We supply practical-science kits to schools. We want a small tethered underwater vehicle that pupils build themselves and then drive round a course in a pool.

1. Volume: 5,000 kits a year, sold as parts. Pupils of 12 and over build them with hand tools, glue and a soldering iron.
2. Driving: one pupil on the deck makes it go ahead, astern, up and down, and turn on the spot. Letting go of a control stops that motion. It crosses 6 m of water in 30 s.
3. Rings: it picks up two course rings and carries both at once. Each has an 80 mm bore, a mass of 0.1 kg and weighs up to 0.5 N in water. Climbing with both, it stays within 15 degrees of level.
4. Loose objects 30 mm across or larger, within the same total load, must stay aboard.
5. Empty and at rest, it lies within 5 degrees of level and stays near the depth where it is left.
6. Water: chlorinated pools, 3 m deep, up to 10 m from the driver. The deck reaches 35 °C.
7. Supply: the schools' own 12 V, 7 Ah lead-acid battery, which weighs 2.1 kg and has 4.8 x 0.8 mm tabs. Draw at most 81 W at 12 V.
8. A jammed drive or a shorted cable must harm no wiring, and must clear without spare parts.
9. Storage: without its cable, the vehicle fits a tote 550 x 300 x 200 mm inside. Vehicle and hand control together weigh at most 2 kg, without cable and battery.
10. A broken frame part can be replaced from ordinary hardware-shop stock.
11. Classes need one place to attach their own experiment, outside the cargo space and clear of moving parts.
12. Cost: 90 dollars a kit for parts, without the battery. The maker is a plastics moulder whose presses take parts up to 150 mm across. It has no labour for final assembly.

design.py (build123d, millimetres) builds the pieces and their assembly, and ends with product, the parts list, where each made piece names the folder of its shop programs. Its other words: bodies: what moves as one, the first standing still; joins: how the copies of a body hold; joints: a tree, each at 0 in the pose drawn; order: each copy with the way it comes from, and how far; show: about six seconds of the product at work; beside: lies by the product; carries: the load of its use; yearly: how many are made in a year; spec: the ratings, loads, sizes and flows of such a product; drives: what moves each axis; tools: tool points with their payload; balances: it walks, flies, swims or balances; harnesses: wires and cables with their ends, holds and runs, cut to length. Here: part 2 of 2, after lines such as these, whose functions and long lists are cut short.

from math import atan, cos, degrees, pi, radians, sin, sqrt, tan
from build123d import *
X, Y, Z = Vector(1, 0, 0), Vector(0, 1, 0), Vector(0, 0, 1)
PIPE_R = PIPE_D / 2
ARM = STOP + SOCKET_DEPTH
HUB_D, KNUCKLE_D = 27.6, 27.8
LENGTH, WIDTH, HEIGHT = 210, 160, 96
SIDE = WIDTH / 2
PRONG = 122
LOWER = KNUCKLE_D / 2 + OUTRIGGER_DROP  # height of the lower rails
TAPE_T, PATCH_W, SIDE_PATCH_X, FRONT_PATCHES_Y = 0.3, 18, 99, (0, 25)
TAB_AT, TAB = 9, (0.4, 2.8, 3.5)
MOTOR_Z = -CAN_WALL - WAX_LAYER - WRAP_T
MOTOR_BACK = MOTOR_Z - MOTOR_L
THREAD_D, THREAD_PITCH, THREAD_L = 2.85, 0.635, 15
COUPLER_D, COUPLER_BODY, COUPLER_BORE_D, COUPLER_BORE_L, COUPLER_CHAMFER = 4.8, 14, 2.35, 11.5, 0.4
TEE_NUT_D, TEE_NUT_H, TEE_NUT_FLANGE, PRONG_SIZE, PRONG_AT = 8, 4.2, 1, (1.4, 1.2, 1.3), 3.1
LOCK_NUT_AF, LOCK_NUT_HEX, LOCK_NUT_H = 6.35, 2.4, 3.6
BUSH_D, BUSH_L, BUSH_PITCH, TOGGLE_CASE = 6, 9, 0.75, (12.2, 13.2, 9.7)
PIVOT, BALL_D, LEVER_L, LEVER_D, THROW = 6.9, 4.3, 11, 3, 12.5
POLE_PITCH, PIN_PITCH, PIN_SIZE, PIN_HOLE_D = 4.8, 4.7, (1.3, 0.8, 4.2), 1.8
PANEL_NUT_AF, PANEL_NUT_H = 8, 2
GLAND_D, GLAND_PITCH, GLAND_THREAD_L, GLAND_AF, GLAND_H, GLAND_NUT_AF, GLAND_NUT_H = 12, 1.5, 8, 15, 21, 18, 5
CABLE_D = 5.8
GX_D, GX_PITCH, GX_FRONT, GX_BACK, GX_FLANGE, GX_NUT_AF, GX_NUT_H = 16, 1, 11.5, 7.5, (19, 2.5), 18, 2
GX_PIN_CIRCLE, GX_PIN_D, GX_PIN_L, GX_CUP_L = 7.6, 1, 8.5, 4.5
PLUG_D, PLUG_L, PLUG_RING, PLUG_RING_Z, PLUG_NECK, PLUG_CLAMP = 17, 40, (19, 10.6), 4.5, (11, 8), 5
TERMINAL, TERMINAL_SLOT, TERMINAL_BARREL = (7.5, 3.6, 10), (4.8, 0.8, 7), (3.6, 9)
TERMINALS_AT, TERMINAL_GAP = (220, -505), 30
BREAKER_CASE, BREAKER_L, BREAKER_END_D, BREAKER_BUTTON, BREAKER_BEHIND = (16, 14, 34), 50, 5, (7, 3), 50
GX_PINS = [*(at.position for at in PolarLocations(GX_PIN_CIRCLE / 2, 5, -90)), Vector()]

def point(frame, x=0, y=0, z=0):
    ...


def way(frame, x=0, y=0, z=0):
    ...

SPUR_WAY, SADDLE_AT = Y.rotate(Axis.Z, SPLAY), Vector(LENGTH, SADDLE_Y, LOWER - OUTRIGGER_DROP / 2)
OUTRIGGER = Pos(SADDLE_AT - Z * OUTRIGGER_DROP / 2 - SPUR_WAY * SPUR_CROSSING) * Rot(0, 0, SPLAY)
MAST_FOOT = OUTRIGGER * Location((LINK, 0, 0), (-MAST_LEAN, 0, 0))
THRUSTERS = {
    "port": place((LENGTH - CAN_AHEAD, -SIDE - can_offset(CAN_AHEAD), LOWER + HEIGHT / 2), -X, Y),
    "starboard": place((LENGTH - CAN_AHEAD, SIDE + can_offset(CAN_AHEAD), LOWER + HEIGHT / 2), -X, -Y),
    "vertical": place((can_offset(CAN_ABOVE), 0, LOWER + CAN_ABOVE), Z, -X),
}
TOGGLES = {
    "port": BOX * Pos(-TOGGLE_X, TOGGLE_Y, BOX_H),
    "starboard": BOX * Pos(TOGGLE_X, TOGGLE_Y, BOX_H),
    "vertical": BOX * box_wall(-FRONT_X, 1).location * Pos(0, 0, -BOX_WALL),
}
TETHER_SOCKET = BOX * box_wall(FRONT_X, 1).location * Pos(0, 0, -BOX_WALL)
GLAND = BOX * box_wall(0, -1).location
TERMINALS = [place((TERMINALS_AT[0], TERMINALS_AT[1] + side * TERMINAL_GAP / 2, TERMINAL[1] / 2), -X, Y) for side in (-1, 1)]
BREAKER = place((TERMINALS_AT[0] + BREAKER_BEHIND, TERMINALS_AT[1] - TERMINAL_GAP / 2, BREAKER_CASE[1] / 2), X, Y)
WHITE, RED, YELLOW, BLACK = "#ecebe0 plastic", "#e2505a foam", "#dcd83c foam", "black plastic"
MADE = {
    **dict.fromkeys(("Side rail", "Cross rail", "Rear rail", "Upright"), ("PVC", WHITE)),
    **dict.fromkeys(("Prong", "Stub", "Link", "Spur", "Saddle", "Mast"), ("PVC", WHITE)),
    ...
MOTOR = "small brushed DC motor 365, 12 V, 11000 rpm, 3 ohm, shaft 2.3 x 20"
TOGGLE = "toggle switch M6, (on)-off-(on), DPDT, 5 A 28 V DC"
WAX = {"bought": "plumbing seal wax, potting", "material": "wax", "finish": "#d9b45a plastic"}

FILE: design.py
PATCH = {"bought": "vinyl tape 18 wide, translucent white", "material": "soft PVC", "finish": "#dfe1d2 plastic", "grams": 0.3, "flexible": True}
BAND = {"bought": "vinyl tape 6.5 wide, teal", "material": "soft PVC", "finish": "#4fb596 plastic", "grams": 1.5, "flexible": True}
STAINLESS = {"material": "stainless steel 316", "finish": "stainless steel"}
NICKEL = {"material": "zinc", "finish": "nickel plated"}
TIE = {"bought": "cable tie 2.5 x 160, nylon, 80 N", "material": "pa66", "finish": "natural white nylon", "grams": 0.45, "flexible": True}
PIECES = {name: {"folder": name.lower().replace(" ", "_"), "material": material, "finish": finish} for name, (material, finish) in MADE.items()}


def thread(male, d, pitch, start, end):
    return [{"male": male, "d": d, "pitch": pitch, "from": [0, 0, start], "to": [0, 0, end]}]


def stock_fitting(kind, grams, drained=False):
    return {"bought": f"PVC {kind}, 1/2 inch Schedule 40" + ", with a drain hole" * drained, "material": "PVC", "finish": WHITE, "grams": grams}


PIECES["Coupler"]["threads"] = thread(True, THREAD_D, THREAD_PITCH, COUPLER_BODY, COUPLER_BODY + THREAD_L)
PIECES |= {
    "Corner": stock_fitting("side-outlet elbow", 27, drained=True),
    "Four way": stock_fitting("side-outlet tee", 32, drained=True),
    "Tee": stock_fitting("tee", 28),
    "Elbow": stock_fitting("elbow 90 degrees", 22, drained=True),
    "Prong tip": stock_fitting("street elbow 45 degrees", 17),
    "Drilled prong tip": stock_fitting("street elbow 45 degrees", 17, drained=True),
    "Saddle screw": STAINLESS | {"bought": "ISO7380 M5x60 stainless"},
    "Saddle nut": STAINLESS | {"bought": "ISO7040 M5 stainless"},
    "Floor mesh": {"bought": "polyethylene netting from the roll, hexagon openings at pitch 12", "material": "HDPE", "finish": BLACK, "grams": 14},
    "Breaker": {"bought": "in-line push-to-reset thermal breaker, 7 A, 32 V DC, breaks 1000 A, opens within 1 s at 70 A",
                "material": "pa6", "finish": BLACK, "grams": 12},
    "Side tie": TIE,
    "Front tie": TIE,
    "End tie": TIE,
    "Guard tie": TIE,
    "Float tie": TIE | {"bought": "cable tie 2.5 x 250, nylon, 80 N", "grams": 0.6},
    "Fence": {"bought": "vinyl tape 36 wide, translucent white", "material": "soft PVC", "finish": "#c9cdbb plastic", "grams": 11, "flexible": True},
    "Side patch": PATCH,
    "Front patch": PATCH,
    "Thruster band": BAND,
    "Vertical band": BAND,
    "Motor wrap": {"bought": "vinyl insulating tape 19 wide", "material": "soft PVC", "finish": BLACK, "grams": 1, "flexible": True},
    "Front wax": WAX | {"grams": 3.9},  # both pours are melted from one ring and take the canister's shape
    "Rear wax": WAX | {"grams": 7},
    "Butyl seal": {"bought": "butyl sealing tape 2.5 thick, doubled", "material": "rubber", "finish": "dark grey rubber", "grams": 2.6},
    "Motor": {"bought": MOTOR, "material": "steel", "finish": "zinc steel", "grams": 64},
    "Motor shaft": {"bought": MOTOR, "material": "steel", "finish": "steel", "grams": 1.7},
    "Tee nut": {"bought": "tee nut 4-40, two prongs, brass", "material": "brass", "finish": "brass", "grams": 0.8,
                "threads": thread(False, THREAD_D, THREAD_PITCH, 0, TEE_NUT_H)},
    "Lock nut": {"bought": "nylon-insert nut 4-40, brass", "material": "brass", "finish": "brass", "grams": 0.7,
                 "threads": thread(False, THREAD_D, THREAD_PITCH, 0, LOCK_NUT_H)},
    "Screw": {"bought": "TAPPING 2.9x9.5"},
    "Toggle": {"bought": TOGGLE, "material": "brass", "finish": "nickel plated", "grams": 4, "threads": thread(True, BUSH_D, BUSH_PITCH, 0.5, BUSH_L)},
    "Toggle lever": {"bought": TOGGLE, "material": "brass", "finish": "chrome", "grams": 0.9},
    "Toggle nut": {"bought": "thin panel nut M6x0.75, hexagon 8, 2 thick, brass", "material": "brass", "finish": "nickel plated", "grams": 0.5,
                   "threads": thread(False, BUSH_D, BUSH_PITCH, 0, PANEL_NUT_H)},
    "Tether socket": NICKEL | {"bought": "GX16 panel socket, 6 pins, 125 V, 5 A", "grams": 11.5, "threads": thread(True, GX_D, GX_PITCH, 0, GX_FRONT)},
    "Socket nut": NICKEL | {"bought": "GX16 panel nut, hexagon 18, 2 thick", "grams": 1.4, "threads": thread(False, GX_D, GX_PITCH, 0, GX_NUT_H)},
    "Tether plug": NICKEL | {"bought": "GX16 cable plug, 6 contacts, 125 V, 5 A", "grams": 23.4,
                             "threads": thread(False, GX_D, GX_PITCH, PLUG_RING_Z, GX_FRONT)},
    "Gland": {"bought": "dome cord grip M12 x 1.5, nylon, tightened on 5.8", "material": "pa6", "finish": "light grey plastic", "grams": 3.9,
              "threads": thread(True, GLAND_D, GLAND_PITCH, 0, -GLAND_THREAD_L)},
    "Gland nut": {"bought": "gland locknut M12 x 1.5, nylon", "material": "pa6", "finish": "light grey plastic", "grams": 1,
                  "threads": thread(False, GLAND_D, GLAND_PITCH, 0, GLAND_NUT_H)},
    "Slide terminal": {"bought": "insulated slide terminal 4.8 x 0.8, 15 A", "material": "brass", "finish": "red plastic", "grams": 0.8},
}

# Each pipe and the fittings that it is cemented into. Clear PVC solvent cement fills the taper at either limit of size,
# and lets a fitting be turned square on the bench before it sets; a socket then bears over 2000 N and 20 N m
PORT_RAIL, STARBOARD_RAIL, FRONT_RAIL, REAR_RAIL = "Side rail-3", "Side rail-4", "Cross rail-3", "Rear rail-1"
SOCKETED = {
    "Side rail-1": ("Corner-1", "Corner-3"), "Side rail-2": ("Corner-2", "Corner-4"),
    "Cross rail-1": ("Corner-1", "Corner-2"), "Cross rail-2": ("Corner-3", "Corner-4"),
    PORT_RAIL: ("Four way-1", "Corner-5"), STARBOARD_RAIL: ("Four way-2", "Corner-6"),
    FRONT_RAIL: ("Four way-1", "Four way-2"), REAR_RAIL: ("Corner-5", "Corner-6"),
    "Upright-1": ("Four way-1", "Corner-1"), "Upright-2": ("Four way-2", "Corner-2"),
    "Upright-3": ("Corner-5", "Corner-3"), "Upright-4": ("Corner-6", "Corner-4"),
    "Prong-1": ("Four way-1", "Prong tip-1"), "Prong-2": ("Four way-2", "Drilled prong tip-1"),
    "Saddle-1": (REAR_RAIL, "Spur-1"), "Spur-1": ("Tee-1",),
    "Stub-1": ("Tee-1",), "Link-1": ("Tee-1", "Elbow-1"), "Mast-1": ("Elbow-1", "Elbow-2"),
}
SLEEVED = {"Port float-1": "Side rail-1", "Starboard float-1": "Side rail-2", "Cross float-1": "Cross rail-1", "Cross float-2": "Cross rail-2",
           "Trim float-1": "Mast-1"}
BANDS = ("Thruster band-1", "Upright-3"), ("Thruster band-2", "Upright-4"), ("Vertical band-1", FRONT_RAIL)
MESH_TIES = {
    **{f"Side tie-{n + 1}": ((PORT_RAIL, STARBOARD_RAIL)[n // 2], f"Ballast-{n // 2 + 1}", "Floor mesh-1") for n in range(4)},
    **{f"{tie}-{n}": (rail, "Floor mesh-1") for tie, rail in (("Front tie", FRONT_RAIL), ("End tie", REAR_RAIL)) for n in (1, 2)},
}
TIED = {
    **MESH_TIES,
    **{name: (carrier, f"Canister-{n}") for n, (name, carrier) in enumerate(BANDS, 1)},
    "Float tie-1": (REAR_RAIL, "Trim float-2"),
}
TAPED = {  # held by the tape's adhesive
    "Fence-1": ("Four way-1", "Four way-2", "Corner-5", "Corner-6"),
    "Side patch-1": (PORT_RAIL,), "Front patch-1": (FRONT_RAIL,), "Front patch-2": (FRONT_RAIL,),
}
JOINS = [
    *([name, other, "glue"] for name, others in (SOCKETED | TAPED).items() for other in others),
    *([name, other, "press"] for name, other in SLEEVED.items()),
    *([name, other, "tie"] for name, others in TIED.items() for other in others),
    *([f"{a}-{n}", f"{b}-{n}", how] for n in (1, 2, 3) for a, b, how in (
        ("Canister cap", "Canister", "snap"), ("Motor wrap", "Motor", "glue"), ("Coupler", "Motor shaft", "glue"), ("Tee nut", "Coupler", "glue"),
        ("Guard", "Canister", "press"), ("Guard tie", "Guard", "tie"))),
    ["Toggle-1", "Switch board-1", "solder"], ["Toggle-2", "Switch board-1", "solder"],
]


def put(names, coming=None, travel=30, **words):
    step = {"put": [names] if isinstance(names, str) else names, **words}
    return step if coming is None else step | {"from": list(coming), "travel": travel}


def prong_steps(n, tip):
    return [put(f"Four way-{n}", -X), put(f"Prong-{n}", -X), put(tip, -X)]


def top_steps(n, side_float):
    return [put(f"Side rail-{n}"), put(side_float, -X, 140), put(f"Corner-{n}", -X), put(f"Corner-{n + 2}", X)]


def thruster_steps(n, name):
    """First thread the cap, skirt outward, on the free ends of its pair of the tether, and knot each lead inside it. Only then tape the motor,
    solder the leads and pot it. Slide the cap down the leads onto the canister, fit the propeller and its guard, and strap the thruster to its pipe."""
    ahead, behind = way(THRUSTERS[name], z=1), way(THRUSTERS[name], z=-1)
    threaded_cap = f"{name} cap threaded on its leads"
    return [
        {"group": f"{name} thruster", "steps": [
            {"group": threaded_cap, "steps": [put(f"Canister cap-{n}")]},
            {"group": f"{name} motor", "steps": [put([f"Motor-{n}", f"Motor shaft-{n}"]), put(f"Motor wrap-{n}", in_place="wound")]},
            put(f"Canister-{n}"), put(f"Front wax-{n}", in_place="poured"), put(f"@{name} motor", behind, 70),
            put(f"Rear wax-{n}", in_place="poured"), put(f"Butyl seal-{n}", in_place="wound"), put(f"@{threaded_cap}", behind),
            *(put(f"{piece}-{n}", ahead) for piece in ("Coupler", "Tee nut", "Propeller", "Lock nut")),
            put(f"Guard-{n}", ahead, 45), put(f"Guard tie-{n}", in_place="tied"),
        ]},
        put(f"@{name} thruster", path=[[0, 0, 5], [60, 0, 0], [0, 0, 140]] if name == "vertical" else [way(THRUSTERS[name], x=-40)]),
        put(BANDS[n - 1][0], in_place="wound"),
    ]


ORDER = [
    put(PORT_RAIL), put("Corner-5", X), *prong_steps(1, "Prong tip-1"), put([FRONT_RAIL, REAR_RAIL], Y),
    {"group": "starboard side", "steps": [
        put(STARBOARD_RAIL), put("Corner-6", X), *prong_steps(2, "Drilled prong tip-1"),
    ]},
    put("@starboard side", Y),
    put("Floor mesh-1", -Z), put("Ballast-1", path=[[0, 15, 0], [0, 0, 40]]), put("Ballast-2", path=[[0, -15, 0], [0, 0, 40]]),
    put(list(MESH_TIES), in_place="tied"),
    {"group": "outrigger", "steps": [  # flat on the bench, with the spur's hole upright
        put("Tee-1"), put("Stub-1", way(OUTRIGGER, x=-1)), put("Spur-1", SPUR_WAY),
        put("Link-1", way(OUTRIGGER, x=1)), put("Elbow-1", way(OUTRIGGER, x=1)),
        put("Mast-1", way(MAST_FOOT, z=1)), put("Trim float-1", way(MAST_FOOT, z=1), 70), put("Elbow-2", way(MAST_FOOT, z=1)),
    ]},
    put("Saddle-1", -Z), put("@outrigger", -Z), put("Saddle screw-1", -Z, 70), put("Saddle nut-1", Z),
    put([f"Upright-{n}" for n in (1, 2, 3, 4)], Z),
    {"group": "top frame", "steps": [
        *top_steps(1, "Port float-1"), put(["Cross rail-1", "Cross rail-2"], Y), put(["Cross float-1", "Cross float-2"], Y, 120),
        {"group": "starboard top", "steps": top_steps(2, "Starboard float-1")}, put("@starboard top", Y),
    ]},
    put("@top frame", Z),
    put("Trim float-2", path=[[-80, -15, 0], [0, 0, 120]]), put("Float tie-1", in_place="tied"), put(list(TAPED), in_place="wound"),
    *(step for n, name in enumerate(THRUSTERS, 1) for step in thruster_steps(n, name)),
    {"group": "switch box", "steps": [
        put("Box-1"),
        put("Gland-1", way(GLAND, z=1)), put("Gland nut-1", way(GLAND, z=-1), 10),
        put("Tether socket-1", path=[way(TETHER_SOCKET, z=-15), [0, 0, 40]]), put("Socket nut-1", way(TETHER_SOCKET, z=1)),
        put(["Toggle-3", "Toggle lever-3"], path=[way(TOGGLES["vertical"], z=-22), [0, 0, 40]]), put("Toggle nut-3", way(TOGGLES["vertical"], z=1)),
        {"group": "board", "steps": [put("Switch board-1"), put(["Toggle-1", "Toggle lever-1"], Z), put(["Toggle-2", "Toggle lever-2"], Z)]},
        put("@board", Z), put([f"Screw-{n}" for n in (1, 2, 3, 4)], Z),
        put("Lid-1", Z), put([f"Screw-{n}" for n in (5, 6, 7, 8)], Z), put(["Toggle nut-1", "Toggle nut-2"], Z),
    ]},
    put("@switch box", Z), put("Tether plug-1", way(TETHER_SOCKET, z=1)), put(["Slide terminal-1", "Slide terminal-2", "Breaker-1"], Z),
]


def aboard(x, y, z):
    """A place on the vehicle, with its height from the lower rails."""
    return [x, y, LOWER + z]


def route(*places):
    return [aboard(*p) for p in places]


def curve(points, step):
    """Evenly spaced points on a smooth line through those given."""
    line = Spline(*map(tuple, points))
    count = round(line.length / step)
    return [[round(v, 1) for v in line @ (k / count)] for k in range(count + 1)]


def coil(centre, outer, turns, layers, short):
    """A cable coiled flat on the deck, clockwise from its far side, inward and outward in turn; it ends that part of a turn short."""
    pitch, steps, points = CABLE_D + 1, 24, []
    for step in range(round((turns * layers - short) * steps)):
        layer, turn = divmod(step / steps, turns)
        r, angle = outer - pitch * (turns - turn if layer % 2 else turn), 2 * pi * step / steps
        z = CABLE_D / 2 + pitch * (layer + max(0, turn - turns + 1))
        points.append([round(v, 1) for v in (centre[0] + r * sin(angle), centre[1] + r * cos(angle), z)])
    return points


# The supply is a 7 Ah lead-acid battery on the pool deck, outside the product
# The only rail is its 12 V, 6.75 A at most: slide terminals, 7 A push-to-reset breaker at the positive one, 18 AWG cord, J1.
# From there each drive has a resettable fuse, then its reversing toggle, J2, two pins of the plug and one 24 AWG pair of the tether:
# port F1, SW1 and blue; starboard F2, SW2 and green; vertical F3, the front toggle on J3 and orange. Brown is spare.
# Motor, pair, cord, fuse and contacts make a loop of 5.3 ohms. A motor runs on 0.85 A, and up to 0.95 on a full battery: its fuse holds 1.1 A,
# and 0.95 at 40 C. It stalls on 2.25 A, and 2.1 when warm: the fuse trips by 1.95, as it does on a short between any two cores.
# The toggles spring back to off, which stops the drives.
MOTOR_AMPS = 2.25
PAIRS = {"port": ("PORT", 3, "blue"), "starboard": ("STBD", 1, "green"), "vertical": ("VERT", 5, "orange")}  # net, first pin on J2, colour
POLES = {"A": 1, "B": -1}
LEADS = [(n, name, f"{net}_{pole}", side, str(pin + k), ("", "white-")[k] + colour)
         for n, (name, (net, pin, colour)) in enumerate(PAIRS.items(), 1) for k, (pole, side) in enumerate(POLES.items())]
# The 12 m tether leaves the box for a coil on the deck, from which a helper feeds it down to the rear port corner.
TETHER_COIL = [*curve([(367, -240, 13), (402, -207, 5), (460, -196, 3)], 20), *coil((510, -292), 97, 5, 4, 0.25)]
TETHER_ARCH = route((415, -280, -12), (440, -235, 20), (490, -215, 130), (495, -225, 300),
                    (410, -165, 450), (280, -50, 505), (190, 35, 480), (163, 56, 440))
TETHER_FALL = route((169, 40, 400), (204, -22, 332), (228, -50, 250), (247, -70, 160), (265, -76, 120), (279, -78, 85), (277, -75, 67))
TETHER = {
    "name": "Tether",
    "ends": {
        "box": {"on": "Tether socket-1", "drawn": "Tether plug-1", "by": "GX16 6", "amps": 5,
                "at": point(TETHER_SOCKET, z=PLUG_L), "out": way(TETHER_SOCKET, z=1)},
        "breakout": {"by": "strip", "at": aboard(216, 4, 124.5), "along": [-0.4, 0.9, 0.2]},  # butyl under the tape seals the jacket
        **{net: {"on": f"Motor-{n}", "by": "solder", "at": point(THRUSTERS[name], side * TAB_AT, 0, MOTOR_BACK - TAB[2]),
                 "out": way(THRUSTERS[name], z=-1), "after": f"Motor wrap-{n}", "fitted_in_place": True}  # sleeve and cap go on first
           for n, name, net, side, _, _ in LEADS},
    },
    "holds": {
        "taped": {"at": aboard(270, -72, 56), "along": [-0.65, 0.3, -0.7]},
        **{name: {"tie": REAR_RAIL, "at": aboard(LENGTH + PIPE_R + CABLE_D / 2 + TAPE_T, y, 0), "along": [0, 1, 0]}
           for name, y in (("anchor", -4), ("loop", 8))},
        "float": {"by": "tape", "on": "Cross float-2", "at": aboard(224, -14, 120.5), "along": [-0.4, 0.9, 0.2]},
        "stern": {"by": "tape", "on": "Corner-6", "at": aboard(LENGTH, 54, HUB_D / 2 + 1.6), "along": [-1, 0, 0]},
        "sleeve in": {"at": aboard(198, -49, 120), "along": [0.5, -0.85, -0.1]},
        "sleeve out": {"by": "glue", "on": "Corner-3", "at": aboard(223, -80, 105), "along": [0.45, -0.65, -0.6]},  # clear of the drain hole
        "port fork": {"at": aboard(241, -100, 82), "along": [0.55, -0.3, -0.75]},
        # The green pair's loop is taped down and then tied, so that it is too short for the propeller even if the tape lets go.
        "slack": {"by": "tape", "on": "Cross float-2", "at": aboard(235.5, 16, 104), "along": [0, 1, 0]},
        "corner": {"tie": "Corner-4", "at": aboard(LENGTH + HUB_D / 2 + 1.3, 51, HEIGHT), "along": [0, 1, 0]},
        "starboard fork": {"at": aboard(238, 90, 80), "along": [0.4, 0.6, -0.7]},
        "mesh aft": {"tie": "Floor mesh-1", "at": aboard(150, 0, 1.6 - KNUCKLE_D / 2), "along": [-1, 0, 0]},
        "mesh fore": {"tie": "Floor mesh-1", "at": aboard(78, 0, 1.6 - KNUCKLE_D / 2), "along": [-1, 0, 0]},
        "vertical fork": {"at": aboard(62, 0, -12), "along": [-1, 0, 0]},
    },
    "runs": [
        {"via": ["box", 11290, *TETHER_COIL, *curve(TETHER_ARCH + TETHER_FALL, 18), "taped"], "dressed": True},
        {"via": ["taped", 108, *route((241, -56, 26), (229, -36, 7)), "anchor", 12, "loop",
                 200, *route((231, 27, 12), (238, 31, 38), (243, 8, 60), (246, -22, 72), (244, -40, 94), (234, -32, 114)),
                 "float", 20, "breakout"], "cover": "white tape"},
        {"via": ["breakout", 78, *curve(route((210, 13, 125), (203, 7, 124), (202, -13, 122), (195, -30, 119), (195, -42, 120)), 7),
                 "sleeve in"], "dressed": True},
        {"via": ["sleeve in", 44, aboard(210, -66, 115), "sleeve out"], "cover": "yellow shrink"},
        ["sleeve out", 37, "port fork", 55, *route((250, -99, 64), (249, -99, 50)), "PORT_A"],
        ["port fork", 65, *route((257, -111, 62), (252, -116, 49)), "PORT_B"],
        {"via": ["breakout", 133, *curve(route((212, 20, 124), (207, 36, 123), (199, 35, 121), (199, 22, 122), (211, 8, 130),
                                               (228, -2, 126), (236, 2, 112)), 7), "slack"], "dressed": True},
        ["slack", 41, "corner", 47, "starboard fork"],
        ["starboard fork", 55, *route((250, 99, 64), (249, 99, 50)), "STBD_A"],
        ["starboard fork", 65, *route((257, 111, 62), (252, 116, 49)), "STBD_B"],
        {"via": ["breakout", 150, *route((220, 22, 122), (235, 40, 108), (230, 53, 50), (220, 54, 22)), "stern",
                 98, *route((195, 48, 4), (182, 20, -10)), "mesh aft", 72, "mesh fore", 16, "vertical fork"], "cover": "twisted"},
        {"via": ["vertical fork", 54, *route((52, 3, -14), (44, 4, -17), (30, 3, -18.5), (18.5, 0, -19)), "VERT_A"], "dressed": True},
        {"via": ["vertical fork", 36, *route((54, -1, -13), (46, 0, -19), (36.5, 0, -19)), "VERT_B"], "dressed": True},
    ],
    "cables": [{"kind": "8x0.2 orange network cable", "d": CABLE_D, "from": "box", "to": "breakout",
                "cores": [[net, pin, pin, colour, MOTOR_AMPS] for _, _, net, _, pin, colour in LEADS]}],
    "wires": [[net, f"breakout.{pin}", f"{net}.1", f"AWG24 {colour}", MOTOR_AMPS] for _, _, net, _, pin, colour in LEADS],
}
SWITCH_PINS = {str(n): point(TOGGLES["vertical"], pole * POLE_PITCH / 2, row * PIN_PITCH, -TOGGLE_CASE[2] - PIN_SIZE[2])
               for n, (pole, row) in enumerate(((pole, row) for pole in (1, -1) for row in (-1, 0, 1)), 1)}
JUMPERS = {
    "name": "Front switch", "after": "Screw-4",
    "ends": {
        "board": {"board": "Switch board-1", "ref": "J3", "by": "screw"},
        "switch": {"on": "Toggle-3", "by": "solder", "at": point(TOGGLES["vertical"], z=-TOGGLE_CASE[2] - PIN_SIZE[2]),
                   "out": way(TOGGLES["vertical"], z=-1), "pins": SWITCH_PINS},
    },
    "runs": [["board", 20, "switch"]],
    "wires": [[net, f"board.{n}", f"switch.{pin}", f"AWG22 {colour}", MOTOR_AMPS] for n, (net, pin, colour) in enumerate(
        (("VERT_B", 5, "white"), ("VERT_A", 2, "orange"), ("VERT_FEED", 1, "red"), ("VERT_FEED", 6, "red"),
         ("GND", 4, "black"), ("GND", 3, "black")), 1)],
}
SOCKET_LEADS = {
    "name": "Socket leads", "after": "Screw-4",
    "ends": {
        "board": {"board": "Switch board-1", "ref": "J2", "by": "screw"},
        "socket": {"on": "Tether socket-1", "by": "solder", "at": point(TETHER_SOCKET, z=-GX_BACK - GX_CUP_L), "out": way(TETHER_SOCKET, z=-1),
                   "pins": {str(n): point(TETHER_SOCKET, at.X, at.Y, -GX_BACK - GX_CUP_L) for n, at in enumerate(GX_PINS, 1)}},
    },
    "runs": [["board", 22, "socket"]],
    "wires": [[net, f"board.{pin}", f"socket.{pin}", f"AWG24 {colour}", MOTOR_AMPS] for _, _, net, _, pin, colour in LEADS],
}
SUPPLY = ("+12V", "1", "red"), ("GND", "2", "black")
CORD_WAY = [*curve([(347, -445, 16), (378, -468, 8), (415, -440, 3), (470, -404, 3)], 15), *coil((500, -463), 62, 2, 4, 0.5),
            *curve([(485, -519, 23), (445, -510, 12), (410, -505, 3)], 15)]  # 3 m
TERMINAL_ENDS = [{"on": f"Slide terminal-{n}", "by": "solder", "at": point(at, z=-TERMINAL_BARREL[1]), "out": way(at, z=-1)}
                 for n, at in enumerate(TERMINALS, 1)]
CORD = {
    "name": "Power cord", "after": "Screw-4",
    "ends": {
        "board": {"board": "Switch board-1", "ref": "J1", "by": "screw"},
        "split": {"by": "strip", "at": [TERMINALS_AT[0] + 170, TERMINALS_AT[1], CABLE_D / 2], "along": [-1, 0, 0]},
        "red": {"on": "Breaker-1", "by": "solder", "at": point(BREAKER, z=BREAKER_L), "out": way(BREAKER, z=1)},
        "black": TERMINAL_ENDS[1],
    },
    "holds": {"gland": {"by": "Gland-1", "at": point(GLAND, z=GLAND_H / 2), "along": way(GLAND, z=1)}},
    "runs": [["board", 37, "gland"], {"via": ["gland", 2900, *CORD_WAY, "split"], "dressed": True},
             ["split", 74, "red"], ["split", 163, "black"]],
    "cables": [{"kind": "2x0.82 cable", "d": CABLE_D, "from": "board", "to": "split",
                "cores": [[net, pin, pin, colour, 3 * MOTOR_AMPS] for net, pin, colour in SUPPLY]}],
    "wires": [[net, f"split.{pin}", f"{colour}.1", f"AWG18 {colour}", 3 * MOTOR_AMPS] for net, pin, colour in SUPPLY],
}
BREAKER_LEAD = {
    "name": "Breaker lead",
    "ends": {"battery": TERMINAL_ENDS[0], "breaker": {"on": "Breaker-1", "by": "solder", "at": point(BREAKER), "out": way(BREAKER, z=-1)}},
    "runs": [["battery", 38, "breaker"]],
    "wires": [["BAT", "battery.1", "breaker.1", "AWG18 red", 3 * MOTOR_AMPS]],
}

product = {
    "name": "PVC-frame tethered underwater ROV",
    "yearly": 5000,  # school kits
    "pieces": PIECES,
    "bodies": {
        "frame": ["Side rail-1"],
        **{f"{name} rotor": [f"{piece}-{n}" for piece in ("Motor shaft", "Coupler", "Tee nut", "Propeller", "Lock nut")]
           for n, name in enumerate(THRUSTERS, 1)},
        **{f"{name} lever": [f"Toggle lever-{n}"] for n, name in enumerate(TOGGLES, 1)},
    },
    "joins": JOINS,
    "joints": [
        *({"name": f"{name} propeller", "type": "hinge", "on": "frame", "moves": f"{name} rotor", "at": point(at, z=MOTOR_Z), "axis": way(at, z=1)}
          for name, at in THRUSTERS.items()),
        *({"name": f"{name} switch", "type": "hinge", "on": "frame", "moves": f"{name} lever", "at": point(at, z=PIVOT), "axis": way(at, x=-1),
           "range": [-THROW, THROW]} for name, at in TOGGLES.items()),
    ],
    # Peak is the stall through the tether's 2 ohms, and speed is unloaded; in water a propeller makes about 7000 rpm and 2.2 N, on 0.007 N m.
    # Ahead and on a climb its wash strikes the canister, which leaves 1.4 N, less what its guard takes.
    # Rated is what the motor gives on the current that its fuse holds.
    "drives": [{"joint": f"{name} propeller", "by": [f"Motor-{n}", f"Motor shaft-{n}"], "rated": 0.0075, "peak": 0.02, "speed": 66000}
               for n, name in enumerate(THRUSTERS, 1)],
    # A course ring of 0.1 kg weighs 0.5 N at most in water, so one on each prong is the 1 N under "carries". The vertical thruster
    # lifts near them, at the bow: with both and 2 m of tether it climbs about 10 degrees from level and with 0.2 N to spare, less what its guard takes.
    # Empty, a held switch pitches it 18 to 25, and on a dive the front float takes about a tenth of its thrust.
    "tools": [{"on": f"Prong-{n}", "at": [ARM - PRONG, y, LOWER + PIPE_R], "payload_kg": 0.1} for n, y in ((1, -SIDE), (2, SIDE))],
    # It swims. On deck it rests 5 degrees bow down on the outrigger and the starboard prong's heel,
    # with the vertical thruster's cap 12 and its leads 7 above the ground.
    "balances": True,
    "beside": ["Box-1", "Slide terminal-1", "Slide terminal-2", "Breaker-1"],
    "harnesses": [TETHER, SOCKET_LEADS, JUMPERS, CORD, BREAKER_LEAD],
    "order": ORDER,
    "carries": [{"on": ["Prong-1", "Prong-2"], "newtons": 1}],
    "show": [
        {"move": {"port switch": THROW, "starboard switch": THROW}, "seconds": 0.2},
        {"move": {"port propeller": 1080, "starboard propeller": 1080}, "seconds": 1.6, "steady": True},
        {"move": {"port switch": 0, "starboard switch": 0, "vertical switch": THROW}, "seconds": 0.2},
        {"move": {"vertical propeller": 1080}, "seconds": 1.4, "steady": True},
        {"move": {"port switch": -THROW, "starboard switch": THROW, "vertical switch": 0}, "seconds": 0.2},
        {"move": {"port propeller": 360, "starboard propeller": 1800}, "seconds": 1.2, "steady": True},
        {"move": {"starboard switch": -THROW, "vertical switch": -THROW}, "seconds": 0.2},
        {"move": {"port propeller": -360, "starboard propeller": 1080, "vertical propeller": 360}, "seconds": 1.2, "steady": True},
        {"move": {"port switch": 0, "starboard switch": 0, "vertical switch": 0}, "seconds": 0.2},
    ],
    "spec": {"grams": 1680, "volts": 12, "watts": 3 * 12 * MOTOR_AMPS},
}
